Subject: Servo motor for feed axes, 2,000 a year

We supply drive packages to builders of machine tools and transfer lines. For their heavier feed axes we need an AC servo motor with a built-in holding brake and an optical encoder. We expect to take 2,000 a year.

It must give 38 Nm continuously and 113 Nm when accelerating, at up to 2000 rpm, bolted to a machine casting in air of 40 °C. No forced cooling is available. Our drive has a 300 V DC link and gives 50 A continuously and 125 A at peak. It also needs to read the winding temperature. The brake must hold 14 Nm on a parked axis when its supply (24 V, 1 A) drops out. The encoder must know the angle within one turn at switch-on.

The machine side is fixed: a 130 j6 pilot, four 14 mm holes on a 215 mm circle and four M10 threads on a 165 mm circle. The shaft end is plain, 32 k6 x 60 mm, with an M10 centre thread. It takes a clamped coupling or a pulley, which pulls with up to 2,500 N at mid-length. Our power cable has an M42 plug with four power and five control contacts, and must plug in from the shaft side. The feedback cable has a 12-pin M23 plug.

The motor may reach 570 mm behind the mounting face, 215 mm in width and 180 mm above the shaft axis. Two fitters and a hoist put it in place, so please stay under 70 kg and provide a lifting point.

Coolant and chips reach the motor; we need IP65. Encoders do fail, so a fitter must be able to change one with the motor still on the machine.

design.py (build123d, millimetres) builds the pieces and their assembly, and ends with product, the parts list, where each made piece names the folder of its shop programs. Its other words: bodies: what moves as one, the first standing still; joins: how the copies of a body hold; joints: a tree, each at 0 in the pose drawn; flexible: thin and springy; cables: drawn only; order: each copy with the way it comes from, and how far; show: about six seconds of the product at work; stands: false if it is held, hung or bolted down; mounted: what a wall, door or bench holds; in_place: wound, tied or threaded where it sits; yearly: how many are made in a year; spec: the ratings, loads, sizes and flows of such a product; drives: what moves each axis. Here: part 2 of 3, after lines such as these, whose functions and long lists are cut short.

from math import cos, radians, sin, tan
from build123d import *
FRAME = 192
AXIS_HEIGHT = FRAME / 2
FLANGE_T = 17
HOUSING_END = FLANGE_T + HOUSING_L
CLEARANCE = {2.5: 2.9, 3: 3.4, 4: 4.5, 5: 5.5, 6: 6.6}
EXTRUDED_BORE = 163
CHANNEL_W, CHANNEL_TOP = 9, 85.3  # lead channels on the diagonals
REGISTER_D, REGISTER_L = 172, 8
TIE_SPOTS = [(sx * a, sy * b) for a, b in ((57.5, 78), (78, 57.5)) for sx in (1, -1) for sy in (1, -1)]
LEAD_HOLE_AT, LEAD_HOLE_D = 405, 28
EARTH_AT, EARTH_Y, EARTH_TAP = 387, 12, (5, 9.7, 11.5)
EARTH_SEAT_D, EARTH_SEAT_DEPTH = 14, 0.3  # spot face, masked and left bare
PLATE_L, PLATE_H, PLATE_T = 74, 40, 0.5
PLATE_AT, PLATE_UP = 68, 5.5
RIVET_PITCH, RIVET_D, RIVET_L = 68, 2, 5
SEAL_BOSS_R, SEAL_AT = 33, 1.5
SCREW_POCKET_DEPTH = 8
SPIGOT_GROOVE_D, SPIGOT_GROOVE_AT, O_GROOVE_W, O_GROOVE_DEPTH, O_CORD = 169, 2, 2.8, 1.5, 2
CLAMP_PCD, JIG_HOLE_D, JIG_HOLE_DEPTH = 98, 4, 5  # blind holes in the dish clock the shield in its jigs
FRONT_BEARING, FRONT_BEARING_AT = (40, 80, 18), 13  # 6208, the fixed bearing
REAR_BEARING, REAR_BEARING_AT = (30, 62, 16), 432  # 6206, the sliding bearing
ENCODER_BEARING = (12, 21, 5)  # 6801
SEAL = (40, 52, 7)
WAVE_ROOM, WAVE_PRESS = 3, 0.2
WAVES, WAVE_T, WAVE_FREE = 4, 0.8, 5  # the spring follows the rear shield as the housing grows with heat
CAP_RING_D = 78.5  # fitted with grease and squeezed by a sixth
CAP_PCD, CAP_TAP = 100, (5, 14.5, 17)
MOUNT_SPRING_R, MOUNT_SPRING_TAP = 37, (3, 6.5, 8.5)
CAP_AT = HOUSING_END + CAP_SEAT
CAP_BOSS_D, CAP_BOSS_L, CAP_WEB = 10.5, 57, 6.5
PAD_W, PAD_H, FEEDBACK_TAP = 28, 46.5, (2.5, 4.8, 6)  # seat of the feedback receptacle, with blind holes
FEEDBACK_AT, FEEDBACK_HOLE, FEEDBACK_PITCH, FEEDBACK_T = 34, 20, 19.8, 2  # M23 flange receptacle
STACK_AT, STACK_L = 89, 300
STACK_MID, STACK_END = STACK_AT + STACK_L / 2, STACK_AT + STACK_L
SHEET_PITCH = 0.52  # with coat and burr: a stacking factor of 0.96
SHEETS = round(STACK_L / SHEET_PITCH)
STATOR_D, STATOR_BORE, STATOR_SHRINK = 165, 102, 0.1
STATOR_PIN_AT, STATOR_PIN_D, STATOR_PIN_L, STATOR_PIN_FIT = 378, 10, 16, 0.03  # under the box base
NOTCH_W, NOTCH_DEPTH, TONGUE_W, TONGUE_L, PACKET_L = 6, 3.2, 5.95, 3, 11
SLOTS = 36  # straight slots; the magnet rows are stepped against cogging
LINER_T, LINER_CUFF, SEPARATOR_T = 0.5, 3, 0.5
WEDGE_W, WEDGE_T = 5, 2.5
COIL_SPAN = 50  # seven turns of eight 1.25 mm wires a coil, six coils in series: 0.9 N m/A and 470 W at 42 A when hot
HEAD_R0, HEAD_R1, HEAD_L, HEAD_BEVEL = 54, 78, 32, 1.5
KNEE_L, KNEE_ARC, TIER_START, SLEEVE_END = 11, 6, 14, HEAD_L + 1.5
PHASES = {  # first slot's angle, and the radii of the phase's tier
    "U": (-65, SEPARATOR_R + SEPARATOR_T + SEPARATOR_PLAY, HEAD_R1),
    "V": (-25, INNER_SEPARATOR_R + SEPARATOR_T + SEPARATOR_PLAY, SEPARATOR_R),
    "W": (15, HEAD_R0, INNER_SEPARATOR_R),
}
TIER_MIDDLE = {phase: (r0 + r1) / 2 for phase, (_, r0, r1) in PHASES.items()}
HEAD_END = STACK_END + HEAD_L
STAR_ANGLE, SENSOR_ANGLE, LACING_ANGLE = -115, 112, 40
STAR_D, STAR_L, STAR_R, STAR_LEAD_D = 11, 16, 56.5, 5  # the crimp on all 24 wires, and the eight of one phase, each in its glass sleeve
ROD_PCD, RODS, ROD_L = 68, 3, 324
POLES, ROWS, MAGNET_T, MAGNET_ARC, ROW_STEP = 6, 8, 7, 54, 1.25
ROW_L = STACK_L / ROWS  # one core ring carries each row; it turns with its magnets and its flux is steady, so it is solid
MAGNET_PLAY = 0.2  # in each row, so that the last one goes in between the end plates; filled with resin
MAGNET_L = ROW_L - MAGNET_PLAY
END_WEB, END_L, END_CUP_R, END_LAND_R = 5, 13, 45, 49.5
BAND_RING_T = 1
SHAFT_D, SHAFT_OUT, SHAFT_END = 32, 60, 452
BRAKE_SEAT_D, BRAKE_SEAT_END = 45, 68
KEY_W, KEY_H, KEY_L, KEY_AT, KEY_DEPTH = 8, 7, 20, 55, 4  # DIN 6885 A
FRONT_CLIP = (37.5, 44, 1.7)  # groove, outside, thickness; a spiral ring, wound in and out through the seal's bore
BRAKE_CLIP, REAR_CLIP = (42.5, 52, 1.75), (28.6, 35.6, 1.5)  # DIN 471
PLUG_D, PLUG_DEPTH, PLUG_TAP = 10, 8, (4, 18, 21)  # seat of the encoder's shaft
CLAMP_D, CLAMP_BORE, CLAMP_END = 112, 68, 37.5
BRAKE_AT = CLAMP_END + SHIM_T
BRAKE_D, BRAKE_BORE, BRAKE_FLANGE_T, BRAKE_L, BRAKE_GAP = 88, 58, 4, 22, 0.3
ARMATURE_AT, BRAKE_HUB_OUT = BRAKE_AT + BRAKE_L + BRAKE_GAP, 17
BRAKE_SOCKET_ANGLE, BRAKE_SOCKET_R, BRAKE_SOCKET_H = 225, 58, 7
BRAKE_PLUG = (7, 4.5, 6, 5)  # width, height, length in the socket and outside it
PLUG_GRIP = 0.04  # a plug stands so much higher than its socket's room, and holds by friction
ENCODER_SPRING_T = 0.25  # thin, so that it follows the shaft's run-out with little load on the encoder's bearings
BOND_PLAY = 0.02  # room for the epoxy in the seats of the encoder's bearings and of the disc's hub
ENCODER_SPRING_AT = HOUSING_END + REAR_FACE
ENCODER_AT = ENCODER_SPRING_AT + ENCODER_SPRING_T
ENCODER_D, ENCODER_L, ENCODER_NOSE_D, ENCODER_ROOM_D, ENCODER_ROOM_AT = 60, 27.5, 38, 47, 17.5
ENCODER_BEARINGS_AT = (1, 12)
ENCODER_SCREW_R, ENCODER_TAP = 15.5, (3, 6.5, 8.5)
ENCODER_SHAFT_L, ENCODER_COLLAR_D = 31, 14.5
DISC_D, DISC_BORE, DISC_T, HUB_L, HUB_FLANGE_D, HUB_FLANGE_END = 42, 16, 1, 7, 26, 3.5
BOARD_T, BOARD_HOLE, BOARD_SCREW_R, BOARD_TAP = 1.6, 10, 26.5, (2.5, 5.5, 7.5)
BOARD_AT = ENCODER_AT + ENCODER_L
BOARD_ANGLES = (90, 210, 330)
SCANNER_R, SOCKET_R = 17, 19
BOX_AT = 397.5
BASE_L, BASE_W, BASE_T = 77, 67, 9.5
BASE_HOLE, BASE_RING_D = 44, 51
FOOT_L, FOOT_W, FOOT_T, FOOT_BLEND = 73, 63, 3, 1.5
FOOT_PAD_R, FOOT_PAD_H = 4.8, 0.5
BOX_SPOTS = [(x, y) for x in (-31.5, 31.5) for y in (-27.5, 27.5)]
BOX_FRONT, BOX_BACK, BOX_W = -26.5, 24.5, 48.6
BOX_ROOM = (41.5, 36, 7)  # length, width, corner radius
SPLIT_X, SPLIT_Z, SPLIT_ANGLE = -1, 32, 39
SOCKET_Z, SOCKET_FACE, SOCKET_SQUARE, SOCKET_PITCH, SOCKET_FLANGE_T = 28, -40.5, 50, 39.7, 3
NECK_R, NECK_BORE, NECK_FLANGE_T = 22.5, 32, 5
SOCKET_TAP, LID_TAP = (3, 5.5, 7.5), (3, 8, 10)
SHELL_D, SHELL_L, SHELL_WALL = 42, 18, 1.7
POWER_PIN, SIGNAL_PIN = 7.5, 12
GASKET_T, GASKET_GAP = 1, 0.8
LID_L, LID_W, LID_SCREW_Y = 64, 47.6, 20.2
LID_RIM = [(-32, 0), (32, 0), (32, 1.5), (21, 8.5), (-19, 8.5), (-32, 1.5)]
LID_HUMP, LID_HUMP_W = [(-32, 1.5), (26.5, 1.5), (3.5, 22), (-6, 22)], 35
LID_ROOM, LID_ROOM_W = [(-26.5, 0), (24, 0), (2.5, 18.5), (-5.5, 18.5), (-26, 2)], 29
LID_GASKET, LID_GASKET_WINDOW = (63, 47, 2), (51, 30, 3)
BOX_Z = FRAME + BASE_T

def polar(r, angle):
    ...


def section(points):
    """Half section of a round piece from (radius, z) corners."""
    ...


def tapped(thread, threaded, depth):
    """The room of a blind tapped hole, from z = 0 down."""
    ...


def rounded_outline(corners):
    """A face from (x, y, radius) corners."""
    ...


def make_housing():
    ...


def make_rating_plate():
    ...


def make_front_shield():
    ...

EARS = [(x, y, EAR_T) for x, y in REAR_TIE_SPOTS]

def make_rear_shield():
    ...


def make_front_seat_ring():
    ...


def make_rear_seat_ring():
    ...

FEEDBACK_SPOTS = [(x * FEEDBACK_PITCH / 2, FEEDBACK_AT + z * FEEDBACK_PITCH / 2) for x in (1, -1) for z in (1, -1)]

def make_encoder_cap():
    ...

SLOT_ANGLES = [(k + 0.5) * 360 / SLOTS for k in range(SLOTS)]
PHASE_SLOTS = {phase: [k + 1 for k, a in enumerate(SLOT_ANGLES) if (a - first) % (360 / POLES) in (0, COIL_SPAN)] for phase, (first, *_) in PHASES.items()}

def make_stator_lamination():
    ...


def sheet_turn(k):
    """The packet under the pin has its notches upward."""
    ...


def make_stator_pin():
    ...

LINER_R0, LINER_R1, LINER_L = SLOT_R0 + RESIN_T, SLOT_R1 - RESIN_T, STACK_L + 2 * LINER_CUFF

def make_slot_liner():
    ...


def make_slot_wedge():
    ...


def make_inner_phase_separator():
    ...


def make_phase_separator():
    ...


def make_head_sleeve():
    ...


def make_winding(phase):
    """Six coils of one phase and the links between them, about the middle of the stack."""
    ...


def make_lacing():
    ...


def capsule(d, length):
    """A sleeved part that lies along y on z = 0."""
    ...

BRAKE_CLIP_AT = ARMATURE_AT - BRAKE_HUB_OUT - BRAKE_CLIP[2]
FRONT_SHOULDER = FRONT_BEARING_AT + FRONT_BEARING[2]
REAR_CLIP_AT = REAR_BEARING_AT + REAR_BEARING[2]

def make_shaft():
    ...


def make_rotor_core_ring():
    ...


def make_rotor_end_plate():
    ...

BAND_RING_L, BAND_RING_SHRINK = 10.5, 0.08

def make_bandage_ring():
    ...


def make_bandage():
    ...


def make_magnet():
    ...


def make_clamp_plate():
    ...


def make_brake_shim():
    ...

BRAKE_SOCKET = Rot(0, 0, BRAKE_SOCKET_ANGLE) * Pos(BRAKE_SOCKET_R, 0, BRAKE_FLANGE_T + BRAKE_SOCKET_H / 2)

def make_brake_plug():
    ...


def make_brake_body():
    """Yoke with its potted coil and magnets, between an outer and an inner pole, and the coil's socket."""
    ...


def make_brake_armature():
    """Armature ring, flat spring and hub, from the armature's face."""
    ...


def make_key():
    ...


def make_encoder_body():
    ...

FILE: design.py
ENCODER_COLLAR_L = ENCODER_AT + ENCODER_BEARINGS_AT[0] - SHAFT_END
ENCODER_JOURNAL_R = (ENCODER_BEARING[0] - BOND_PLAY) / 2
ENCODER_SHAFT_REAR = [(ENCODER_JOURNAL_R - 0.4, ENCODER_SHAFT_L), (ENCODER_JOURNAL_R, ENCODER_SHAFT_L - 0.4), (ENCODER_JOURNAL_R, ENCODER_COLLAR_L),
                      (ENCODER_COLLAR_D / 2, ENCODER_COLLAR_L), (ENCODER_COLLAR_D / 2, 0)]
ENCODER_SHAFT_PLUG = [(PLUG_D / 2 - 0.5, 0.5 - PLUG_DEPTH), (PLUG_D / 2 - 0.01, 1 - PLUG_DEPTH), (PLUG_D / 2 - 0.01, 0)]


def make_encoder_shaft():
    with BuildPart() as shaft:
        revolve(section([(0, ENCODER_SHAFT_L), *ENCODER_SHAFT_REAR, *ENCODER_SHAFT_PLUG[::-1], (0, 0.5 - PLUG_DEPTH)]), Axis.Z)
        with Locations((0, 0, ENCODER_SHAFT_L)):
            Hole(CLEARANCE[4] / 2, ENCODER_SHAFT_L + PLUG_DEPTH)
    return shaft.part


HUB_AT = ENCODER_AT + ENCODER_BEARINGS_AT[1] + ENCODER_BEARING[2]
HUB_BORE = ENCODER_BEARING[0]
HUB_REAR = [(DISC_BORE / 2 - 0.35, HUB_L), (DISC_BORE / 2 - 0.05, HUB_L - 0.3), (DISC_BORE / 2 - 0.05, HUB_FLANGE_END), (HUB_FLANGE_D / 2, HUB_FLANGE_END), (HUB_FLANGE_D / 2, 1)]
HUB_FRONT = [(ENCODER_COLLAR_D / 2, 0), (ENCODER_COLLAR_D / 2, 1)]


def make_disc_hub():
    with BuildPart() as hub:
        revolve(section([(HUB_BORE / 2, HUB_L), *HUB_REAR, *HUB_FRONT[::-1], (HUB_BORE / 2, 0)]), Axis.Z)
    return hub.part


def make_encoder_spring():
    """Leaf ring: stiff against turning, soft along the shaft."""
    with BuildPart() as spring:
        with BuildSketch() as leaf:
            Circle(25)
            SlotCenterToCenter(2 * MOUNT_SPRING_R - 1, 7.5)
            Circle(20.5, mode=Mode.SUBTRACT)
            with PolarLocations(ENCODER_SCREW_R + 2.5, 2, 90):
                SlotCenterToCenter(5, 7.5)
            with PolarLocations(MOUNT_SPRING_R, 2):
                Circle(CLEARANCE[3] / 2, mode=Mode.SUBTRACT)
            with PolarLocations(ENCODER_SCREW_R, 2, 90):
                Circle(CLEARANCE[3] / 2, mode=Mode.SUBTRACT)
        extrude(amount=ENCODER_SPRING_T)
    return spring.part


def make_encoder_board():
    with BuildPart() as board:
        with BuildSketch():
            Circle(ENCODER_D / 2)
            Circle(BOARD_HOLE / 2, mode=Mode.SUBTRACT)
            with Locations(*[polar(BOARD_SCREW_R, a) for a in BOARD_ANGLES]):
                Circle(2.7 / 2, mode=Mode.SUBTRACT)
        extrude(amount=BOARD_T)
    return board.part


def make_scanner():
    """Reflective head: lamp and receiver side by side, each behind its lens, in a wide eight-pin package."""
    with BuildPart() as head:
        Box(7.5, 5.85, 4.5, align=(Align.CENTER, Align.CENTER, Align.MAX))
        with GridLocations(0, 1.27, 1, 4):
            Box(11.5, 0.4, 0.3, align=(Align.CENTER, Align.CENTER, Align.MAX))
        with Locations(Location((0, 0, -4.5), (180, 0, 0))):
            with GridLocations(3.4, 0, 2, 1):
                Hole(1.3, 0.6)
    return head.part


def make_board_socket():
    with BuildPart() as socket:
        Box(17.9, 4.5, 6, align=(Align.CENTER, Align.CENTER, Align.MIN))
        with Locations((0, 0, 1.5)):
            Box(16.8, 3.4, 6, align=(Align.CENTER, Align.CENTER, Align.MIN), mode=Mode.SUBTRACT)
    return socket.part


def make_board_plug():
    with BuildPart() as plug:
        Box(16.8, 3.4 + PLUG_GRIP, 4.5, align=(Align.CENTER, Align.CENTER, Align.MIN))
        with Locations((0, 0, 4.5)):
            Box(17.8, 4.5, 2, align=(Align.CENTER, Align.CENTER, Align.MIN))
    return plug.part


# ---------------------------------------------------------------- power box

SPLIT = Location((SPLIT_X, 0, SPLIT_Z), (0, SPLIT_ANGLE, 0))
SOCKET_SPOTS = [(a * SOCKET_PITCH / 2, b * SOCKET_PITCH / 2) for a in (1, -1) for b in (1, -1)]


def make_box_base():
    with BuildPart() as base:
        with BuildSketch():
            RectangleRounded(BASE_L, BASE_W, 1)
            Circle(BASE_HOLE / 2, mode=Mode.SUBTRACT)
            with Locations(*BOX_SPOTS):
                Circle(CLEARANCE[5] / 2, mode=Mode.SUBTRACT)
        extrude(amount=BASE_T)
        with BuildSketch(Plane.XY, Plane.XY.offset(BASE_T - O_GROOVE_DEPTH)):
            Circle(BASE_RING_D / 2 + O_GROOVE_W)
            Circle(BASE_RING_D / 2, mode=Mode.SUBTRACT)
        extrude(amount=O_GROOVE_DEPTH, mode=Mode.SUBTRACT)
    return base.part


def box_room():
    """The way for the leads from the foot up to the lid's seat."""
    with BuildPart() as room:
        with BuildSketch():
            with Locations((SPLIT_X + 0.25, 0)):
                RectangleRounded(*BOX_ROOM)
        extrude(amount=55, taper=1.5)
        split(bisect_by=Plane(SPLIT), keep=Keep.BOTTOM)
    return room.part


def neck_room():
    with BuildPart() as room:
        with BuildSketch(Plane.YZ.offset(SOCKET_FACE)):
            add(rounded_outline([(-17, 6, 7), (17, 6, 7), (17, SOCKET_Z + 17, 16), (-17, SOCKET_Z + 17, 16)]))
        extrude(amount=30, taper=1.8)
    return room.part


def box_corings():
    """Blind holes from below that keep the front corners thin."""
    with BuildPart() as pins:
        with Locations(*[(BOX_FRONT - 0.5, s * 19.3) for s in (1, -1)]):
            Cone(2.5, 2, 8, align=(Align.CENTER, Align.CENTER, Align.MIN))
    return pins.part


def box_casting():
    top, flange_back = Plane.XY.offset(FOOT_T), SOCKET_FACE + NECK_FLANGE_T
    with BuildPart() as flange:
        with BuildSketch(top):
            with Locations((flange_back, 0)):
                Rectangle(NECK_FLANGE_T + 2, SOCKET_SQUARE + 0.6, align=(Align.MAX, Align.CENTER))
        extrude(amount=SOCKET_SQUARE, taper=0.8)
        fillet(flange.edges().filter_by(Axis.X).group_by(Axis.Z)[-1], 4)
        split(bisect_by=Plane.YZ.offset(SOCKET_FACE))
    with BuildPart() as pad:
        revolve(section([(0, 0), (FOOT_PAD_R - 0.1, 0), (FOOT_PAD_R, FOOT_T), (FOOT_PAD_R - 0.3, FOOT_T + FOOT_PAD_H), (0, FOOT_T + FOOT_PAD_H)]), Axis.Z)
    with BuildPart() as box:
        with BuildSketch(top):
            with Locations(((BOX_FRONT + BOX_BACK) / 2, 0)):
                RectangleRounded(BOX_BACK - BOX_FRONT, BOX_W, 3)
        extrude(amount=52, taper=0.8)
        split(bisect_by=Plane(SPLIT), keep=Keep.BOTTOM)
        with BuildSketch(top):
            RectangleRounded(FOOT_L, FOOT_W, 4)
        extrude(amount=-FOOT_T, taper=1)
        fillet([e for e in box.edges() if abs(e.center().Z - FOOT_T) < 1e-3 and abs(e.center().Y) < BOX_W / 2 + 1 and abs(e.center().X) < FOOT_L / 2 - 2], FOOT_BLEND)
        with Locations(*BOX_SPOTS):
            add(pad.part)
        add(flange.part)
        with BuildSketch(Plane.YZ.offset(flange_back - 1)):
            with BuildLine():
                side, rise = polar(NECK_R, 1)
                Polyline((-side, SOCKET_Z + rise), (-NECK_R - 0.45, FOOT_T), (NECK_R + 0.45, FOOT_T), (side, SOCKET_Z + rise))
                ThreePointArc((side, SOCKET_Z + rise), (0, SOCKET_Z + NECK_R), (-side, SOCKET_Z + rise))
            make_face()
        extrude(amount=BOX_FRONT + 1.5 - flange_back + 1)
        with BuildSketch(Plane.XY.offset(SOCKET_Z + NECK_R - 1)):
            with Locations(((flange_back + BOX_FRONT) / 2, 0)):
                Rectangle(BOX_FRONT - flange_back + 3, 3.5)
        extrude(amount=2.5, taper=5)
        add(box_room(), mode=Mode.SUBTRACT)
        add(neck_room(), mode=Mode.SUBTRACT)
        add(box_corings(), mode=Mode.SUBTRACT)
    return box.part


def make_power_box():
    with BuildPart() as box:
        add(box_casting())
        with Locations(*[(x, y, FOOT_T + FOOT_PAD_H) for x, y in BOX_SPOTS]):
            Cylinder(CLEARANCE[5] / 2, FOOT_T + FOOT_PAD_H, align=(Align.CENTER, Align.CENTER, Align.MAX), mode=Mode.SUBTRACT)
        with Locations(*[Location((SOCKET_FACE, y, SOCKET_Z + z), (0, -90, 0)) for y, z in SOCKET_SPOTS]):
            add(tapped(*SOCKET_TAP), mode=Mode.SUBTRACT)
        with Locations(*[SPLIT * Pos(0, s * LID_SCREW_Y) for s in (1, -1)]):
            add(tapped(*LID_TAP), mode=Mode.SUBTRACT)
    return box.part


def gable(profile, width, angle):
    """A side profile (x, z), carried across the lid between drafted flanks."""
    with BuildPart() as part:
        extrude(section(profile), width, both=True)
        with BuildSketch(Plane.YZ):
            Trapezoid(width, 30, 90 - angle, align=(Align.CENTER, Align.MIN))
        extrude(amount=LID_L, both=True, mode=Mode.INTERSECT)
    return part.part


def lid_casting():
    with BuildPart() as hump:
        add(gable(LID_HUMP, LID_HUMP_W, 2))
        fillet([e for e in hump.edges() if e.center().Z > 3], 1.5)
    with BuildPart() as lid:
        add(gable(LID_RIM, LID_W, 2))
        add(hump.part)
        add(gable(LID_ROOM, LID_ROOM_W, 2.5), mode=Mode.SUBTRACT)
    return lid.part


LID_RIM_T = LID_RIM[3][1]


def make_box_lid():
    with BuildPart() as lid:
        add(lid_casting())
        with Locations(*[(0, s * LID_SCREW_Y, LID_RIM_T) for s in (1, -1)]):
            Cylinder(CLEARANCE[3] / 2, LID_RIM_T, align=(Align.CENTER, Align.CENTER, Align.MAX), mode=Mode.SUBTRACT)
    return lid.part


def make_lid_gasket():
    with BuildPart() as gasket:
        with BuildSketch():
            RectangleRounded(*LID_GASKET)
            RectangleRounded(*LID_GASKET_WINDOW, mode=Mode.SUBTRACT)
            with PolarLocations(LID_SCREW_Y + 2, 2, 90):
                SlotCenterToCenter(4, CLEARANCE[3], mode=Mode.SUBTRACT)
        extrude(amount=GASKET_T)
    return gasket.part


def socket_outline(bore):
    with BuildSketch() as sketch:
        RectangleRounded(SOCKET_SQUARE, SOCKET_SQUARE, 4)
        Circle(bore / 2, mode=Mode.SUBTRACT)
        with Locations(*SOCKET_SPOTS):
            Circle(CLEARANCE[3] / 2, mode=Mode.SUBTRACT)
    return sketch.sketch


def make_socket_gasket():
    with BuildPart() as gasket:
        extrude(socket_outline(NECK_BORE), GASKET_T)
    return gasket.part


# The power receptacle stands on z = 0, the back of its flange.
INSERT_FACE, INSERT_BACK = 4, -8
POWER_SPOTS = [(a * POWER_PIN, b * POWER_PIN) for a in (1, -1) for b in (1, -1)]
SIGNAL_SPOTS = [polar(SIGNAL_PIN - 1.5, a) for a in (0, 90, 180, 270)] + [(0, 0)]


def make_receptacle_flange():
    with BuildPart() as flange:
        extrude(socket_outline(30), SOCKET_FLANGE_T)
    return flange.part


def make_receptacle_shell():
    r, t, end = SHELL_D / 2, SOCKET_FLANGE_T, SOCKET_FLANGE_T + SHELL_L
    with BuildPart() as shell:
        revolve(section([(14, INSERT_BACK), (15, INSERT_BACK), (15, t), (r + 1.5, t), (r + 1.5, t + 1.5), (r - 0.8, t + 1.5), (r - 0.8, t + 3), (r + 0.6, t + 3), (r + 0.6, t + 4.5),
                         (r - 0.8, t + 4.5), (r - 0.8, t + 6.5), (r, t + 7.3), (r, end - 0.8), (r - 0.8, end), (r - SHELL_WALL, end), (r - SHELL_WALL, INSERT_FACE + 1), (14, INSERT_FACE + 1)]), Axis.Z)
        with Locations((0, SHELL_WALL - r, INSERT_FACE + 1)):
            Box(2.5, 3, SHELL_L - 4, align=(Align.CENTER, Align.CENTER, Align.MIN))
    return shell.part


def make_receptacle_insert():
    with BuildPart() as insert:
        with BuildSketch(Plane.XY.offset(INSERT_BACK)):
            Circle(14)
            with Locations(*POWER_SPOTS):
                Circle(1.8, mode=Mode.SUBTRACT)
            with Locations(*SIGNAL_SPOTS):
                Circle(0.8, mode=Mode.SUBTRACT)
        extrude(amount=INSERT_FACE + 2 - INSERT_BACK)
    return insert.part


def contact_pin(d, tip):
    with BuildPart() as pin:
        with Locations((0, 0, INSERT_BACK - 3)):
            Cylinder(d / 2, tip - INSERT_BACK + 3, align=(Align.CENTER, Align.CENTER, Align.MIN))
        fillet(pin.edges().sort_by(Axis.Z)[-1], 0.4 * d)
    return pin.part


def make_feedback_receptacle():
    with BuildPart() as shell:
        with BuildSketch():
            RectangleRounded(26, 26, 3)
            with GridLocations(FEEDBACK_PITCH, FEEDBACK_PITCH, 2, 2):
                Circle(2.7 / 2, mode=Mode.SUBTRACT)
        extrude(amount=FEEDBACK_T)
        revolve(section([(0, -7), (9.9, -7), (9.9, FEEDBACK_T), (10.5, FEEDBACK_T), (10.5, 6), (11.5, 7), (11.5, 15.5), (11, 16), (10, 16), (10, 5), (0, 5)]), Axis.Z)
        revolve(section([(10.5, 0), (11.9, 0), (11.9, 0.75), (10.5, 0.75)]), Axis.Z, mode=Mode.SUBTRACT)
        with BuildSketch(Plane.XY.offset(5)):
            with PolarLocations(6.5, 9):
                Circle(0.5)
            with PolarLocations(2.5, 3):
                Circle(0.5)
        extrude(amount=8)
    return shell.part


LUG_T, LUG_BARREL_AT, LUG_REACH, LUG_AXIS, LOCK_WASHER = 1, 5.5, 13, 3.4, (5.3, 10, 0.6)


def make_earth_lug():
    with BuildPart() as lug:
        with BuildSketch():
            Circle(LOCK_WASHER[1] / 2)
            Rectangle(LUG_BARREL_AT + 1, 4, align=(Align.MIN, Align.CENTER))
            Circle(LOCK_WASHER[0] / 2, mode=Mode.SUBTRACT)
        extrude(amount=LUG_T)
        with BuildSketch(Plane.YZ.offset(LUG_BARREL_AT)):
            with Locations((0, LUG_AXIS)):
                Circle(3)
        extrude(amount=LUG_REACH - LUG_BARREL_AT)
    return lug.part


# ---------------------------------------------------------------- standard parts

def cap_screw(d, length):
    """ISO 4762."""
    head, key = {2.5: (4.5, 2), 3: (5.5, 2.5), 4: (7, 3), 5: (8.5, 4), 6: (10, 5)}[d]
    with BuildPart() as screw:
        revolve(section([(0, -length), (0.38 * d, -length), (d / 2, 0.12 * d - length), (d / 2, 0), (head / 2, 0), (head / 2, 0.9 * d), (0.45 * head, d), (0, d)]), Axis.Z)
        with BuildSketch(Plane.XY.offset(d)):
            RegularPolygon(key / 2, 6, major_radius=False)
        extrude(amount=-0.55 * d, mode=Mode.SUBTRACT)
    return screw.part


def make_nut():
    """ISO 4032 M5."""
    with BuildPart() as nut:
        with BuildSketch():
            RegularPolygon(4, 6, major_radius=False, rotation=30)
            Circle(2.5, mode=Mode.SUBTRACT)
        extrude(amount=4.7)
    return nut.part


def make_tie_rod():
    with BuildPart() as rod:
        Cylinder(2.5, ROD_L, align=(Align.CENTER, Align.CENTER, Align.MAX))
        chamfer(rod.edges().filter_by(GeomType.CIRCLE), 0.6)
    return rod.part


def make_drive_rivet():
    with BuildPart() as rivet:
        revolve(section([(0, -RIVET_L), (RIVET_D / 2, -RIVET_L), (RIVET_D / 2, 0), (1.85, 0), (1.85, 1.3), (0, 1.3)]), Axis.Z)
        fillet(rivet.faces().sort_by(Axis.Z)[-1].edges(), 1.1)
    return rivet.part


def plain_ring(bore, outside, width):
    with BuildPart() as ring:
        with BuildSketch():
            Circle(outside / 2)
            Circle(bore / 2, mode=Mode.SUBTRACT)
        extrude(amount=width)
    return ring.part


def bearing_ring(size, outer):
    """The inner ring with its raceway, or the outer ring with the row of balls and the seals."""
    bore, outside, width = size[0] / 2, size[1] / 2, size[2]
    parting, land, c = bore + 0.32 * (outside - bore), outside - 0.25 * (outside - bore), min(1, 0.06 * width)
    ball = 0.3 * (outside - bore)
    with BuildPart() as ring:
        if outer:
            revolve(section([(parting + 0.05, 0.3), (land, 0.3), (land, 0), (outside - c, 0), (outside, c), (outside, width - c), (outside - c, width),
                             (land, width), (land, width - 0.3), (parting + 0.05, width - 0.3)]), Axis.Z)
        else:
            revolve(section([(bore + c, 0), (parting, 0), (parting, width), (bore + c, width), (bore, width - c), (bore, c)]), Axis.Z)
        with Locations((0, 0, width / 2)):
            Torus((bore + outside) / 2, ball if outer else ball + 0.04, mode=Mode.ADD if outer else Mode.SUBTRACT)
    return ring.part


def make_clip(groove, outside, thickness):
    with BuildPart() as clip:
        with BuildSketch():
            Circle(outside / 2)
            Circle(groove / 2, mode=Mode.SUBTRACT)
            with Locations((0, outside / 2)):
                Rectangle(3, 12, mode=Mode.SUBTRACT)
        extrude(amount=thickness)
    return clip.part


def make_wave_spring():
    """As fitted, and drawn a little into the bearing that it presses on."""
    height = WAVE_ROOM + WAVE_PRESS - WAVE_T
    with BuildPart() as spring:
        rims = [Edge.make_spline([Vector(*polar(r, a), height / 2 * (1 + cos(radians(WAVES * a)))) for a in range(0, 360, 15)], periodic=True) for r in (27.3, 30.6)]
        add(Solid.extrude(Face.make_surface_from_curves(*rims), (0, 0, WAVE_T)))
    return spring.part


def make_lip_seal():
    r, out, w = SEAL[0] / 2, SEAL[1] / 2, SEAL[2]
    with BuildPart() as seal:
        revolve(section([(out + 0.1, 0), (out + 0.1, w), (r + 0.8, w), (r + 0.8, 3.2), (r - 0.3, 1.8), (r + 0.6, 0.6), (r + 1.6, 0.6), (r + 1.6, 1.6), (r + 2.3, 1.6),
                         (r + 2.3, 0.9), (r + 3.2, 0.9), (r + 3.2, w - 1.6), (out - 1.6, w - 1.6), (out - 1.6, 0)]), Axis.Z)
    return seal.part


def o_ring(bore, cord=O_CORD):
    with BuildPart() as ring:
        Torus((bore + cord) / 2, cord / 2)
    return ring.part


# ---------------------------------------------------------------- assembly

def on_axis(x, angle=0):
    """The place of a round piece at x, its z toward the rear."""
    return Pos(x, 0, AXIS_HEIGHT) * Plane.YZ.location * Rot(0, 0, angle)


def spot(x, r, angle):
    y, z = polar(r, angle)
    return [x, y, AXIS_HEIGHT + z]


FLIP = Rot(0, 180, 0)
BOX = Pos(BOX_AT, 0, BOX_Z)
LID = BOX * SPLIT
SOCKET_SEAT = BOX * Plane((SOCKET_FACE, 0, SOCKET_Z), x_dir=(0, -1, 0), z_dir=(-1, 0, 0)).location
SOCKET = SOCKET_SEAT * Pos(0, 0, GASKET_GAP)
FEEDBACK = Pos(CAP_AT + FEEDBACK_AT, 0, AXIS_HEIGHT + PAD_H)
PLATE = Location((PLATE_AT, -FRAME / 2, AXIS_HEIGHT + PLATE_UP), (90, 0, 0))
EARTH = Pos(EARTH_AT, EARTH_Y, FRAME - EARTH_SEAT_DEPTH)
STACK_ENDS = [on_axis(STACK_AT) * FLIP, on_axis(STACK_END)]
ROD_SPOTS = [polar(ROD_PCD / 2, 90 + k * 360 / RODS) for k in range(RODS)]
O_RING_AT = SPIGOT_GROOVE_AT + O_GROOVE_W / 2
LACING_PLACES = [end * Rot(0, 0, LACING_ANGLE + k * 360 / POLES) for end in STACK_ENDS for k in range(POLES)]
MAGNET_PLACES = [on_axis(STACK_AT + row * ROW_L + MAGNET_PLAY / 2, (k + 0.5) * 360 / POLES - MAGNET_ARC / 2 + (row - (ROWS - 1) / 2) * ROW_STEP) for row in range(ROWS) for k in range(POLES)]
SPRING_SCREW_PLACES = [on_axis(ENCODER_SPRING_AT, a) * Pos(ENCODER_SCREW_R) * FLIP for a in (90, 270)] + [on_axis(ENCODER_AT, a) * Pos(MOUNT_SPRING_R) for a in (0, 180)]

if __name__ == "__main__":
    stator_sheet, core_ring, liner, wedge = make_stator_lamination(), make_rotor_core_ring(), make_slot_liner(), make_slot_wedge()
    separator, inner_separator, sleeve = make_phase_separator(), make_inner_phase_separator(), make_head_sleeve()
    lacing, magnet, end_plate, band_ring = make_lacing(), make_magnet(), make_rotor_end_plate(), make_bandage_ring()
    tie_rod, nut, rivet, shield_ring, base_ring = make_tie_rod(), make_nut(), make_drive_rivet(), o_ring(SPIGOT_GROOVE_D), o_ring(BASE_RING_D)
    small_inner, small_outer = bearing_ring(ENCODER_BEARING, False), bearing_ring(ENCODER_BEARING, True)
    power_pin, signal_pin = contact_pin(3.6, 17), contact_pin(1.6, 14)
    screws = {size: cap_screw(*size) for size in [(6, 25), (6, 30), (5, 70), (5, 20), (5, 10), (4, 45), (3, 6), (3, 8), (3, 16), (2.5, 6)]}
    assembly = Compound(children=[
        on_axis(FLANGE_T) * make_housing(),  # Housing-1
        *[on_axis(STACK_AT + k * SHEET_PITCH, sheet_turn(k)) * stator_sheet for k in range(SHEETS)],  # Stator lamination
        *[on_axis(STACK_AT - LINER_CUFF, a) * liner for a in SLOT_ANGLES],  # Slot liner
        *[on_axis(STACK_AT - LINER_CUFF, a) * Pos(LINER_R0 + WEDGE_T / 2) * wedge for a in SLOT_ANGLES],  # Slot wedge
        on_axis(STACK_MID) * make_winding("U"),  # Winding U-1
        on_axis(STACK_MID) * make_winding("V"),  # Winding V-1
        on_axis(STACK_MID) * make_winding("W"),  # Winding W-1
        *[end * sleeve for end in STACK_ENDS],  # Head sleeve
        *[end * separator for end in STACK_ENDS],  # Phase separator
        *[end * inner_separator for end in STACK_ENDS],  # Inner phase separator
        *[place * lacing for place in LACING_PLACES],  # Lacing
        on_axis(HEAD_END, STAR_ANGLE) * Pos(STAR_R) * capsule(STAR_D, STAR_L),  # Star point-1
        on_axis(HEAD_END, SENSOR_ANGLE) * Pos(TIER_MIDDLE["W"]) * capsule(4, 10),  # Thermistor-1
        Pos(STATOR_PIN_AT, 0, AXIS_HEIGHT + STATOR_D / 2 - TONGUE_L) * make_stator_pin(),  # Stator pin-1
        on_axis(0) * make_front_shield(),  # Front shield-1
        on_axis(FRONT_BEARING_AT) * make_front_seat_ring(),  # Front seat ring-1
        on_axis(HOUSING_END) * make_rear_shield(),  # Rear shield-1
        on_axis(REAR_BEARING_AT) * make_rear_seat_ring(),  # Rear seat ring-1
        *[on_axis(x) * shield_ring for x in (FLANGE_T + O_RING_AT, HOUSING_END - O_RING_AT)],  # Shield O-ring
        *[on_axis(SCREW_POCKET_DEPTH) * Pos(x, y) * FLIP * screws[6, 25] for x, y in TIE_SPOTS],  # Front screw
        *[on_axis(HOUSING_END) * Pos(ear) * screws[6, 30] for ear in EARS],  # Rear screw
        on_axis(SEAL_AT) * make_lip_seal(),  # Shaft seal-1
        on_axis(FRONT_BEARING_AT) * bearing_ring(FRONT_BEARING, False),  # Front bearing inner ring-1
        on_axis(FRONT_BEARING_AT) * bearing_ring(FRONT_BEARING, True),  # Front bearing outer ring-1
        on_axis(REAR_BEARING_AT) * bearing_ring(REAR_BEARING, False),  # Rear bearing inner ring-1
        on_axis(REAR_BEARING_AT) * bearing_ring(REAR_BEARING, True),  # Rear bearing outer ring-1
        on_axis(REAR_CLIP_AT - WAVE_PRESS) * make_wave_spring(),  # Wave spring-1
        on_axis(FRONT_SHOULDER) * make_clamp_plate(),  # Clamp plate-1
        on_axis(CLAMP_END) * make_brake_shim(),  # Brake shim-1
        on_axis(BRAKE_AT) * make_brake_body(),  # Brake body-1
        on_axis(BRAKE_AT) * BRAKE_SOCKET * make_brake_plug(),  # Brake plug-1

        *[on_axis(BRAKE_AT + BRAKE_FLANGE_T, a) * Pos(CLAMP_PCD / 2) * screws[5, 20] for a in range(0, 360, 90)],  # Clamp screw
        on_axis(0) * make_shaft(),  # Shaft-1
        *[on_axis(STACK_AT + row * ROW_L) * core_ring for row in range(ROWS)],  # Rotor core ring
        *[end * end_plate for end in STACK_ENDS],  # Rotor end plate
        *[on_axis(STACK_MID + ROD_L / 2) * Pos(x, y) * tie_rod for x, y in ROD_SPOTS],  # Tie rod
        *[end * Pos(x, y, END_WEB) * nut for end in STACK_ENDS for x, y in ROD_SPOTS],  # Tie nut
        *[place * magnet for place in MAGNET_PLACES],  # Magnet
        on_axis(STACK_MID) * make_bandage(),  # Bandage-1
        *[end * Pos(0, 0, END_L + BAND_RING_T - BAND_RING_L) * band_ring for end in STACK_ENDS],  # Bandage ring
        on_axis(0) * Pos(0, BRAKE_SEAT_D / 2 - KEY_DEPTH, KEY_AT) * make_key(),  # Brake key-1
        on_axis(ARMATURE_AT) * make_brake_armature(),  # Brake armature-1
        on_axis(BRAKE_CLIP_AT) * make_clip(*BRAKE_CLIP),  # Brake circlip-1
        on_axis(FRONT_BEARING_AT - FRONT_CLIP[2]) * make_clip(*FRONT_CLIP),  # Front snap ring-1
        on_axis(REAR_CLIP_AT) * make_clip(*REAR_CLIP),  # Rear circlip-1
        on_axis(ENCODER_AT) * make_encoder_body(),  # Encoder body-1
        *[on_axis(ENCODER_AT + z) * small_inner for z in ENCODER_BEARINGS_AT],  # Encoder bearing inner ring
        *[on_axis(ENCODER_AT + z) * small_outer for z in ENCODER_BEARINGS_AT],  # Encoder bearing outer ring
        on_axis(SHAFT_END) * make_encoder_shaft(),  # Encoder shaft-1
        on_axis(SHAFT_END + ENCODER_SHAFT_L) * screws[4, 45],  # Encoder centre screw-1
        on_axis(HUB_AT) * make_disc_hub(),  # Disc hub-1
        on_axis(HUB_AT + HUB_FLANGE_END) * plain_ring(DISC_BORE, DISC_D, DISC_T),  # Encoder disc-1
        on_axis(ENCODER_SPRING_AT) * make_encoder_spring(),  # Encoder spring-1
        *[place * screws[3, 6] for place in SPRING_SCREW_PLACES],  # Spring screw
        on_axis(BOARD_AT) * make_encoder_board(),  # Encoder board-1
        on_axis(BOARD_AT) * Pos(0, SCANNER_R) * make_scanner(),  # Scanning head-1
        on_axis(BOARD_AT + BOARD_T) * Pos(0, -SOCKET_R) * make_board_socket(),  # Encoder socket-1
        on_axis(BOARD_AT + BOARD_T + 1.5) * Pos(0, -SOCKET_R) * make_board_plug(),  # Encoder plug-1
        *[on_axis(BOARD_AT + BOARD_T, a) * Pos(BOARD_SCREW_R) * screws[2.5, 6] for a in BOARD_ANGLES],  # Board screw
        on_axis(CAP_AT) * make_encoder_cap(),  # Encoder cap-1
        on_axis(CAP_AT + O_RING_AT) * o_ring(CAP_RING_D),  # Cap O-ring-1
        *[on_axis(CAP_AT + CAP_BOSS_L, a) * Pos(CAP_PCD / 2) * screws[5, 70] for a in range(45, 360, 90)],  # Cap screw
        FEEDBACK * make_feedback_receptacle(),  # Feedback receptacle-1
        FEEDBACK * Pos(0, 0, 0.375) * o_ring(21, 1),  # Feedback O-ring-1
        *[on_axis(CAP_AT) * Location((x, PAD_H + FEEDBACK_T, z), (-90, 0, 0)) * screws[2.5, 6] for x, z in FEEDBACK_SPOTS],  # Feedback screw
        EARTH * make_earth_lug(),  # Earth lug-1
        EARTH * Pos(0, 0, LUG_T) * plain_ring(*LOCK_WASHER),  # Earth washer-1
        EARTH * Pos(0, 0, LUG_T + LOCK_WASHER[2]) * screws[5, 10],  # Earth screw-1
        Pos(BOX_AT, 0, FRAME) * make_box_base(),  # Box base-1
        *[Pos(BOX_AT, 0, z) * base_ring for z in (FRAME + O_GROOVE_DEPTH / 2, BOX_Z - O_GROOVE_DEPTH / 2)],  # Base O-ring
        BOX * make_power_box(),  # Power box-1
        *[BOX * Pos(x, y, FOOT_T + FOOT_PAD_H) * screws[5, 20] for x, y in BOX_SPOTS],  # Box screw
        LID * make_lid_gasket(),  # Lid gasket-1
        LID * Pos(0, 0, GASKET_GAP) * make_box_lid(),  # Box lid-1
        *[LID * Pos(0, s * LID_SCREW_Y, GASKET_GAP + LID_RIM_T) * screws[3, 16] for s in (1, -1)],  # Lid screw
        SOCKET_SEAT * make_socket_gasket(),  # Receptacle gasket-1
        SOCKET * make_receptacle_flange(),  # Receptacle flange-1
        SOCKET * make_receptacle_shell(),  # Receptacle shell-1
        SOCKET * make_receptacle_insert(),  # Receptacle insert-1
        *[SOCKET * Pos(x, y) * power_pin for x, y in POWER_SPOTS],  # Power pin
        *[SOCKET * Pos(x, y) * signal_pin for x, y in SIGNAL_SPOTS],  # Signal pin
        *[SOCKET * Pos(x, y, SOCKET_FLANGE_T) * screws[3, 8] for x, y in SOCKET_SPOTS],  # Receptacle screw
        PLATE * make_rating_plate(),  # Rating plate-1
        *[PLATE * Pos(s * RIVET_PITCH / 2, 0, PLATE_T) * rivet for s in (1, -1)],  # Drive rivet
    ])


def copies(name, count, first=1):
    return [f"{name}-{k}" for k in range(first, first + count)]


def put(names, way, travel):
    return {"put": [names] if isinstance(names, str) else names, "from": way, "travel": travel}


def wind(phase):
    """The inserter draws a phase's coils into their slots together with the wedges, which run just ahead."""
    return [put([f"Slot wedge-{k}" for k in PHASE_SLOTS[phase]], REAR, 350), {"put": [f"Winding {phase}-1"], "in_place": "wound"}]


def on_heads(name):
    return [put(f"{name}-1", FRONT, 35), put(f"{name}-2", REAR, 35)]


def made(folder, material, finish):
    return {"folder": folder, "material": material, "finish": finish}


def screw(size, finish="blackened steel"):
    return {"bought": f"ISO4762 {size}", "finish": finish}


def wire(d, colour, *points):
    return {"d": d, "finish": f"{colour} plastic", "through": [["frame", list(p), list(way)] for p, way in points]}


FRONT, REAR, UP, DOWN, NEAR = [-1, 0, 0], [1, 0, 0], [0, 0, 1], [0, 0, -1], [0, -1, 0]
LID_WAY = [sin(radians(SPLIT_ANGLE)), 0, cos(radians(SPLIT_ANGLE))]
PAINT = "#4a464b paint"
RECEPTACLE = "power flange receptacle M42, 4 x 60 A and 5 x 10 A crimp contacts that clip in from behind, 600 V"
HOT_BEARING = "C3, FKM seals, polyurea grease for 150 C"
MAGNET_WIRE = {"bought": "enamelled copper wire 1.25 mm, class F, wound and impregnated", "material": "copper", "finish": "copper", "grams": 2950}
STATOR_SHEETS, CORE_RINGS = copies("Stator lamination", SHEETS), copies("Rotor core ring", ROWS)
RECEPTACLE_PARTS = ["Receptacle flange-1", "Receptacle shell-1", "Receptacle insert-1", *copies("Power pin", 4), *copies("Signal pin", 5)]
PIN_X, PIN_Z = BOX_AT + SOCKET_FACE - GASKET_GAP - INSERT_BACK + 3, BOX_Z + SOCKET_Z
GAP_R, CHANNEL_R = (HEAD_R1 + SEPARATOR_T + REGISTER_D / 2) / 2, (STATOR_D / 2 + CHANNEL_TOP) / 2
ON_HEAD = STACK_END + SLEEVE_END + 2.7  # leads that lie on the rear winding head
BRAKE_LEAD_AT, HOOP_R = BRAKE_AT + BRAKE_FLANGE_T + BRAKE_SOCKET_H / 2, EXTRUDED_BORE / 2 - 2


def radial(angle, way=1):
    return [0, *polar(way, angle)]


def around(x, r, angle, way=1, along=0, outward=0):
    """A point of a lead that runs round the axis, and may also move along it and outward."""
    (ty, tz), (ry, rz) = polar(way, angle + 90), polar(outward, angle)
    return spot(x, r, angle), [along, ty + ry, tz + rz]


def to_pin(x, y, crest, pin_y, pin_z):
    """Up from the lead hole and over a crest under the lid to a contact: the bow lets the contact reach well out of the box's neck."""
    bend = 14
    return [((x, (y + pin_y) / 2, PIN_Z + crest - bend), UP), ((x - bend, pin_y, PIN_Z + crest), FRONT), ((PIN_X, pin_y, PIN_Z + pin_z), FRONT)]


def phase_lead(phase, colour, x, *pin):
    """From the first coil along the back of the winding head, round it in the housing's head room, and up the lead hole."""
    first, r = PHASES[phase][0], TIER_MIDDLE[phase]
    edge = round(first + 18 + 0.8 * (HEAD_R1 - r))
    return wire(4.2, colour, around(HEAD_END, r, first, along=0.5), around(ON_HEAD, GAP_R - 1, edge, outward=0.2), around(HEAD_END - 2, GAP_R, edge + 10, along=-0.6),
                *[around(x, GAP_R, a) for a in [*range(edge + 30, 70, 20), 80]], ((x, 0, FRAME), UP), *to_pin(min(x, 409), 0, *pin))


def star_lead(phase):
    """From the last coil to the star point."""
    last, r, mouth = PHASES[phase][0] + COIL_SPAN - 360 / POLES, TIER_MIDDLE[phase], STAR_ANGLE + 8
    return wire(STAR_LEAD_D, "#d9c9a3", around(HEAD_END, r, last, -1, 0.7, -0.15), *[around(ON_HEAD, r, a, -1) for a in range(round(last) - 16, mouth + 20, -20)],
                around(HEAD_END + STAR_D / 2, STAR_R, mouth, -1))


def brake_lead(colour, side, pin_y):
    """From the plug half round the bore, as a hoop that reaches out of the housing; back in the channel, and up the lead hole."""
    socket, channel, x = BRAKE_SOCKET_ANGLE + 1.3 * side, 45 + 1.2 * side, STACK_END + 7.5 - 0.8 * side
    return wire(1.2, colour, (spot(BRAKE_LEAD_AT, BRAKE_SOCKET_R + BRAKE_PLUG[3], socket), radial(socket)),
                *[around(BRAKE_LEAD_AT + 0.7 * side, HOOP_R, a, -1) for a in range(BRAKE_SOCKET_ANGLE - 15, 55, -25)], around(BRAKE_LEAD_AT + 8, HOOP_R + 1, channel + 2, -1, 1.5, 0.5),
                *[(spot(at, CHANNEL_R, channel), REAR) for at in (BRAKE_LEAD_AT + 25, STACK_MID, STACK_END + 1)],
                *[around(x, GAP_R, a) for a in (54, 70, 84)], ((x, 2, FRAME - 4), UP), *to_pin(x, 2, 10 + 2 * side, pin_y, 0))


def sensor_lead(side):
    """From the thermistor over the back of the winding head, and up the lead hole."""
    angle, x = 96 + 0.8 * side, LEAD_HOLE_AT + 6
    y = polar(GAP_R, angle)[0]
    return wire(1.2, "white", around(HEAD_END + 2, TIER_MIDDLE["W"] + 0.7 * side, SENSOR_ANGLE - 5, -1), (spot(ON_HEAD, HEAD_R1 - 8, angle), radial(angle)),
                (spot(HEAD_END - 1, GAP_R, angle), FRONT), ((x, y, FRAME - 6), UP), *to_pin(x - 2, y - 16, 13 + 5 * side, 0, side * SIGNAL_SPOTS[0][0]))


def feedback_lead(colour, y):
    """A turn and a half of slack behind the board lets the cap lie beside the motor while the plug goes in; the lead then passes over the board's rim."""
    plug, r = BOARD_AT + BOARD_T + 8, SOCKET_R + 6 + y / 2
    x, z, bend = CAP_AT + FEEDBACK_AT, AXIS_HEIGHT + PAD_H - 7, 6
    return wire(1.6, colour, ((plug, y, AXIS_HEIGHT - SOCKET_R), REAR), *[around(plug + 8 - k, r, 315 + 57 * k) for k in range(8)],
                ((x + 2 * bend, y, z - 2 * bend), UP), ((x + bend, y, z - bend), FRONT), ((x, y, z), UP))


product = {
    "name": "AC servo motor MDD 112D with holding brake and optical encoder",
    "yearly": 2000,
    "pieces": {
        "Housing": made("housing", "aluminium 6063-T6", PAINT),
        "Front shield": made("front_shield", "aluminium A356", "aluminium"),
        "Rear shield": made("rear_shield", "aluminium A356", PAINT),
        "Front seat ring": made("front_seat_ring", "steel C45", "steel"),
        "Rear seat ring": made("rear_seat_ring", "steel C45", "steel"),
        "Encoder cap": made("encoder_cap", "aluminium A380", PAINT),
        "Rating plate": made("rating_plate", "aluminium 1050-H14", "aluminium"),
        "Stator lamination": made("stator_lamination", "electrical steel M400-50A", "steel"),
        "Slot liner": made("slot_liner", "PET", "#e8dfc0 plastic"),
        "Slot wedge": made("slot_wedge", "phenolic laminate", "#8a6a3a plastic"),
        "Phase separator": made("phase_separator", "PET", "#e8dfc0 plastic"),
        "Inner phase separator": made("inner_phase_separator", "PET", "#e8dfc0 plastic"),
        "Head sleeve": made("head_sleeve", "PET", "#e8dfc0 plastic"),
        "Stator pin": made("stator_pin", "steel C45", "steel"),
        "Brake shim": made("brake_shim", "stainless steel 304", "stainless steel"),
        "Shaft": made("shaft", "steel C45", "steel"),
        "Rotor core ring": made("rotor_core_ring", "structural steel S355", "steel"),
        "Rotor end plate": made("rotor_end_plate", "stainless steel 303", "stainless steel"),
        "Bandage ring": made("bandage_ring", "stainless steel 303", "stainless steel"),
        "Clamp plate": made("clamp_plate", "free-cutting steel 11SMnPb30", "blackened steel"),
        "Encoder body": made("encoder_body", "aluminium 6061-T6", "aluminium"),
        "Encoder shaft": made("encoder_shaft", "stainless steel 303", "stainless steel"),
        "Disc hub": made("disc_hub", "stainless steel 303", "stainless steel"),
        "Encoder spring": {**made("encoder_spring", "stainless spring steel 301", "stainless steel"), "flexible": True},
        "Encoder board": made("encoder_board", "FR4", "green"),
        "Box base": made("box_base", "aluminium 6061-T6", PAINT),
        "Power box": made("power_box", "aluminium A380", PAINT),
        "Box lid": made("box_lid", "aluminium A380", PAINT),
        "Lid gasket": made("lid_gasket", "rubber FKM", "black rubber"),
        "Receptacle gasket": made("receptacle_gasket", "rubber FKM", "black rubber"),
        "Winding U": MAGNET_WIRE, "Winding V": MAGNET_WIRE, "Winding W": MAGNET_WIRE,
        "Lacing": {"bought": "polyester lacing tape 2.5 mm, class F", "material": "fabric", "finish": "#d9c9a3 fabric", "grams": 0.3},
        "Star point": {"bought": "parallel crimp connector for 25 to 35 mm2 in a glass sleeve", "material": "copper", "finish": "#d9c9a3 plastic", "grams": 7},
        "Thermistor": {"bought": "NTC thermistor for windings, 155 C", "material": "silicone", "finish": "white plastic", "grams": 1},
        "Magnet": {"bought": f"ferrite arc magnet R50 x R43 x {MAGNET_L:g}, ends ground to 0.1, 54 deg, Br 430 mT, HcJ 400 kA/m", "material": "ferrite", "finish": "#2e2e30 plastic", "grams": 56},
        "Bandage": {"bought": "glass banding tape with epoxy resin, wound 0.3 thick", "material": "glass fabric", "finish": "#b9a36a plastic", "grams": 55},
        "Tie rod": {"bought": f"ROD M5x{ROD_L}"},
        "Tie nut": {"bought": "ISO4032 M5"},
        "Front bearing inner ring": {"bought": f"ball bearing 6208-2RS {HOT_BEARING}", "material": "steel", "finish": "steel", "grams": 110},
        "Front bearing outer ring": {"bought": f"ball bearing 6208-2RS {HOT_BEARING}", "material": "steel", "finish": "steel", "grams": 260},
        "Rear bearing inner ring": {"bought": f"ball bearing 6206-2RS {HOT_BEARING}", "material": "steel", "finish": "steel", "grams": 60},
        "Rear bearing outer ring": {"bought": f"ball bearing 6206-2RS {HOT_BEARING}", "material": "steel", "finish": "steel", "grams": 140},
        "Encoder bearing inner ring": {"bought": "BEARING 6801"},
        "Encoder bearing outer ring": {"bought": "BEARING 6801"},
        "Front snap ring": {"bought": "spiral snap ring with removal notch for shafts, 40 x 1.7", "material": "spring steel", "finish": "blackened steel", "flexible": True},
        "Rear circlip": {"bought": "circlip DIN 471 30 x 1.5", "material": "spring steel", "finish": "blackened steel", "flexible": True},
        "Brake circlip": {"bought": "circlip DIN 471 45 x 1.75", "material": "spring steel", "finish": "blackened steel", "flexible": True},
        "Wave spring": {"bought": f"wave spring washer for 62 mm bearings, 125 N/mm, {WAVE_FREE} mm free, 250 N at {WAVE_ROOM} mm", "material": "spring steel", "finish": "blackened steel", "flexible": True},
        "Shaft seal": {"bought": "radial shaft seal DIN 3760 40 x 52 x 7 FKM", "material": "rubber FKM", "finish": "#74362e rubber", "grams": 14},
        "Brake body": {"bought": "permanent-magnet holding brake 14 N m, magnet body 24 V 18 W with socket", "material": "steel", "finish": "zinc steel", "grams": 720},
        "Brake armature": {"bought": "permanent-magnet holding brake 14 N m, armature with spring and hub", "material": "steel", "finish": "steel", "grams": 380},
        "Brake plug": {"bought": "keyed two-pole crimp plug, 5 A, 150 C", "material": "PA6-GF30", "finish": "black plastic", "grams": 0.5},
        "Brake key": {"bought": "parallel key DIN 6885 A 8 x 7 x 20", "material": "steel", "finish": "steel"},
        "Encoder disc": {"bought": "glass code disc 42 x 16 x 1, 512 lines and absolute track", "material": "glass", "finish": "chrome", "grams": 3},
        "Scanning head": {"bought": "reflective optical encoder head, sine and cosine, absolute angle by I2C, 5 V 30 mA, rated to 115 C", "material": "PC", "finish": "black plastic", "grams": 1},
        "Encoder socket": {"bought": "keyed board socket, 8 poles at 2 mm, 2 A, 125 C", "material": "PA6-GF30", "finish": "white plastic", "grams": 0.5},
        "Encoder plug": {"bought": "keyed crimp plug, 8 poles at 2 mm, 2 A, 125 C", "material": "PA6-GF30", "finish": "white plastic", "grams": 0.4},
        "Feedback receptacle": {"bought": "signal flange receptacle M23, 12 pins", "material": "brass", "finish": "nickel", "grams": 40},
        "Receptacle flange": {"bought": RECEPTACLE, "material": "aluminium", "finish": PAINT},
        "Receptacle shell": {"bought": RECEPTACLE, "material": "brass", "finish": "nickel"},
        "Receptacle insert": {"bought": RECEPTACLE, "material": "PBT-GF30 V0", "finish": "#4a4648 plastic"},
        "Power pin": {"bought": RECEPTACLE, "material": "brass", "finish": "silver"},
        "Signal pin": {"bought": RECEPTACLE, "material": "brass", "finish": "silver"},
        "Earth lug": {"bought": "ring cable lug M5, 6 mm2", "material": "copper", "finish": "tin"},
        "Earth washer": {"bought": "serrated lock washer DIN 6798 A 5.3", "material": "spring steel", "finish": "zinc steel"},
        "Drive rivet": {"bought": "round-head grooved pin ISO 8746 2 x 5", "material": "steel", "finish": "zinc steel"},
        "Shield O-ring": {"bought": f"ORING {SPIGOT_GROOVE_D}x2", "material": "rubber FKM"},
        "Cap O-ring": {"bought": f"ORING {CAP_RING_D}x2", "material": "rubber FKM"},
        "Base O-ring": {"bought": f"ORING {BASE_RING_D}x2", "material": "rubber FKM"},
        "Feedback O-ring": {"bought": "ORING 21x1", "material": "rubber FKM"},
        "Front screw": screw("M6x25", "zinc steel"), "Rear screw": screw("M6x30", PAINT),
        "Clamp screw": screw("M5x20"), "Cap screw": screw("M5x70", PAINT),
        "Box screw": screw("M5x20", PAINT), "Lid screw": screw("M3x16", PAINT), "Receptacle screw": screw("M3x8", PAINT), "Feedback screw": screw("M2.5x6"),
        "Earth screw": screw("M5x10", "zinc steel"), "Encoder centre screw": screw("M4x45"), "Spring screw": screw("M3x6"), "Board screw": screw("M2.5x6"),
    },
    "bodies": {
        "frame": ["Housing-1"],
        "rotor": ["Shaft-1", *CORE_RINGS, *copies("Rotor end plate", 2), *copies("Tie rod", RODS), *copies("Tie nut", 2 * RODS), *copies("Magnet", POLES * ROWS),
                  "Bandage-1", *copies("Bandage ring", 2), "Front bearing inner ring-1", "Rear bearing inner ring-1", "Front snap ring-1", "Rear circlip-1",
                  "Brake armature-1", "Brake key-1", "Brake circlip-1", "Encoder shaft-1", *copies("Encoder bearing inner ring", 2), "Disc hub-1", "Encoder disc-1", "Encoder centre screw-1"],
    },
    "joins": [
        ["Front seat ring-1", "Front shield-1", "overmould"], ["Rear seat ring-1", "Rear shield-1", "overmould"],
        # The stator's stack is TIG-welded along its notches, and stack and core are shrunk in place; the impregnating resin bonds the winding and its insulation.
        *[[sheet, following, "weld"] for sheet, following in zip(STATOR_SHEETS, STATOR_SHEETS[1:])],
        # One-part epoxy (Tg over 150 C) fills the stator's seat and cures there with stack and housing at 150 C; the housing then shrinks onto it.
        [STATOR_SHEETS[SHEETS // 2], "Housing-1", "press"], [STATOR_SHEETS[SHEETS // 2], "Housing-1", "glue"], ["Stator pin-1", "Housing-1", "press"],
        *[[name, "Shaft-1", "press"] for name in CORE_RINGS + copies("Rotor end plate", 2)],
        *[[f"Slot {part}-{k}", f"Winding {phase}-1", "glue"] for part in ("liner", "wedge") for phase, slots in PHASE_SLOTS.items() for k in slots],
        *[[name, STATOR_SHEETS[SHEETS // 2], "glue"] for name in copies("Slot liner", SLOTS)],
        *[[name, f"Winding {phase}-1", "glue"] for band, phase in (("Head sleeve", "U"), ("Phase separator", "V"), ("Inner phase separator", "W")) for name in copies(band, 2)],
        *[[name, "Winding W-1", "tie"] for name in copies("Lacing", 2 * POLES)],
        ["Star point-1", "Winding W-1", "glue"], ["Thermistor-1", "Winding W-1", "glue"],
        *[[f"Magnet-{row * POLES + k + 1}", CORE_RINGS[row], "glue"] for row in range(ROWS) for k in range(POLES)],
        *[["Bandage-1", name, "glue"] for name in copies("Rotor end plate", 2)],
        *[[f"Bandage ring-{k}", f"Rotor end plate-{k}", "press"] for k in (1, 2)],
        ["Front bearing inner ring-1", "Shaft-1", "press"], ["Rear bearing inner ring-1", "Shaft-1", "press"],
        ["Front snap ring-1", "Shaft-1", "snap"], ["Rear circlip-1", "Shaft-1", "snap"], ["Brake circlip-1", "Shaft-1", "snap"],
        ["Brake armature-1", "Shaft-1", "press"], ["Brake plug-1", "Brake body-1", "press"], ["Shaft seal-1", "Front shield-1", "press"],
        # Two-part epoxy for 150 C bonds the encoder's bearings and hub; it cures at 60 C while a 10 N weight on the hub preloads the bearings.
        *[[name, "Encoder shaft-1", "glue"] for name in [*copies("Encoder bearing inner ring", 2), "Disc hub-1"]],
        *[[name, "Encoder body-1", "glue"] for name in copies("Encoder bearing outer ring", 2)],
        ["Encoder disc-1", "Disc hub-1", "glue"],
        ["Scanning head-1", "Encoder board-1", "solder"], ["Encoder socket-1", "Encoder board-1", "solder"], ["Encoder plug-1", "Encoder socket-1", "press"],
        *[[name, "Housing-1", "press"] for name in copies("Drive rivet", 2)],
    ],
    "joints": [{"name": "shaft", "type": "hinge", "on": "frame", "moves": "rotor", "at": [0, 0, AXIS_HEIGHT], "axis": [1, 0, 0]}],
    "drives": [{"joint": "shaft", "by": ["Winding U-1", "Magnet-1"], "rated": 38, "peak": 113, "speed": 12000, "brake": True}],
    # Supply, all from the drive in its cabinet, which also holds the stop circuit, the brake's relay and its suppressor:
    #   phases U, V, W: 300 V link, 42 A steady and 125 A peak; three large pins, 6 mm2 PTFE leads; the phases' ends meet in the star point
    #   earth: the fourth large pin, 6 mm2, to a locked lug on a bare spot face of the housing
    #   brake: 24 V 0.75 A; two small pins, 0.34 mm2 PTFE leads in a glass sleeve, to a plug at the brake; it holds 14 N m when the supply drops
    #   thermistor: two small pins, 0.34 mm2 PTFE leads in a glass sleeve, to the drive's temperature input
    #   encoder: 8 V 60 mA; sine, cosine, and a serial line for the absolute angle and the motor's data; M23 receptacle, four twisted PTFE pairs to the board's plug
    "cables": [
        phase_lead("U", "black", LEAD_HOLE_AT - 3, 0, -POWER_PIN, -POWER_PIN),
        phase_lead("V", "brown", LEAD_HOLE_AT + 2, 16, -POWER_PIN, POWER_PIN),
        phase_lead("W", "grey", LEAD_HOLE_AT + 7, 16, POWER_PIN, POWER_PIN),
        wire(4.2, "#7fb030", ((EARTH_AT + LUG_REACH, EARTH_Y, FRAME - EARTH_SEAT_DEPTH + LUG_AXIS), REAR), ((EARTH_AT + LUG_REACH + 14, EARTH_Y - 1, FRAME + 17), UP),
             ((BOX_AT + 2, POWER_PIN + 1, PIN_Z - 5), FRONT), ((PIN_X, POWER_PIN, PIN_Z - POWER_PIN), FRONT)),
        *[star_lead(phase) for phase in PHASES],
        brake_lead("red", -1, SIGNAL_SPOTS[0][0]), brake_lead("blue", 1, 0), sensor_lead(1), sensor_lead(-1),
        *[feedback_lead(colour, y) for y, colour in ((-6, "red"), (-2, "green"), (2, "yellow"), (6, "violet"))],
    ],
    "order": [
        {"put": ["Housing-1"]},
        {"group": "stator", "steps": [
            {"put": STATOR_SHEETS[:1]}, *[put(sheet, REAR, 15) for sheet in STATOR_SHEETS[1:]],
            put(copies("Slot liner", SLOTS), REAR, 310),
            *wind("U"), *on_heads("Phase separator"), *wind("V"), *on_heads("Inner phase separator"), *wind("W"), *on_heads("Head sleeve"),
            put(["Star point-1", "Thermistor-1"], REAR, 15),
            {"put": copies("Lacing", 2 * POLES), "in_place": "tied"}]},
        # The brake's leads lie in their channel before the stator goes in; the phase leads lie back along the head and are then drawn up.
        # The stator comes hot from its bake, is coated with epoxy and drops into the upright hot housing; the pin goes in before the cure.
        put("@stator", REAR, 800), put("Stator pin-1", UP, 20),
        {"group": "front end", "steps": [
            {"put": ["Front seat ring-1"]}, put("Front shield-1", FRONT, 40),
            put("Shield O-ring-1", REAR, 20),
            put(["Front bearing inner ring-1", "Front bearing outer ring-1"], REAR, 30),
            put("Clamp plate-1", REAR, 15), put("Brake shim-1", REAR, 10), put("Brake body-1", REAR, 15), put(copies("Clamp screw", 4), REAR, 50)]},
        {"group": "rotor", "steps": [
            {"put": ["Rotor end plate-1"]}, *[put(ring, REAR, 15) for ring in CORE_RINGS], put("Rotor end plate-2", REAR, 15),
            put(copies("Tie rod", RODS), REAR, 330), put(copies("Tie nut", RODS), FRONT, 15), put(copies("Tie nut", RODS, RODS + 1), REAR, 15),
            put("Shaft-1", REAR, 465),
            *[put([f"Magnet-{row * POLES + k + 1}" for row in range(first, ROWS, 2)], radial((k + 0.5) * 360 / POLES), 25) for k in range(POLES) for first in (0, 1)],
            {"put": ["Bandage-1"], "in_place": "wound"},
            put("Bandage ring-1", FRONT, 150), put("Bandage ring-2", REAR, 70),
            put("Brake key-1", UP, 40), put("Brake armature-1", FRONT, 140), put("Brake circlip-1", FRONT, 110),
            put(["Rear bearing inner ring-1", "Rear bearing outer ring-1"], REAR, 30), put("Rear circlip-1", REAR, 10),
            # On the bench, a sleeve through the seal's bore presses the front end on by its bearing's inner ring. The brake's gap lies open to the gauge.
            put("@front end", FRONT, 130), put("Front snap ring-1", FRONT, 80), put("Shaft seal-1", FRONT, 80),
            put("Brake plug-1", radial(BRAKE_SOCKET_ANGLE), 15)]},
        # A mandrel through the stator guides the rotor in; the brake is plugged in while the flange still stands 70 off the housing.
        put("@rotor", FRONT, 450), put(copies("Front screw", 8), FRONT, 40),
        {"group": "rear end", "steps": [
            {"put": ["Rear seat ring-1"]}, put("Rear shield-1", REAR, 30),
            put("Shield O-ring-2", FRONT, 20), put("Cap O-ring-1", REAR, 20), put("Wave spring-1", FRONT, 30)]},
        put("@rear end", REAR, 40), put(copies("Rear screw", 4), REAR, 40),
        {"group": "board", "steps": [{"put": ["Encoder board-1"]}, put("Scanning head-1", FRONT, 10), put("Encoder socket-1", REAR, 10)]},
        # Bearings, body and hub slip onto the encoder's shaft while it stands on its end; after their cure the disc is centred to the running axis.
        {"group": "encoder", "steps": [
            {"put": ["Encoder shaft-1"]},
            put(["Encoder bearing inner ring-1", "Encoder bearing outer ring-1"], REAR, 30),
            put("Encoder body-1", REAR, 30),
            put(["Encoder bearing inner ring-2", "Encoder bearing outer ring-2"], REAR, 25),
            put("Disc hub-1", REAR, 20), put("Encoder disc-1", REAR, 15),
            put("@board", REAR, 15), put(copies("Board screw", 3), REAR, 15),
            put("Encoder spring-1", FRONT, 20), put(copies("Spring screw", 2), FRONT, 25)]},
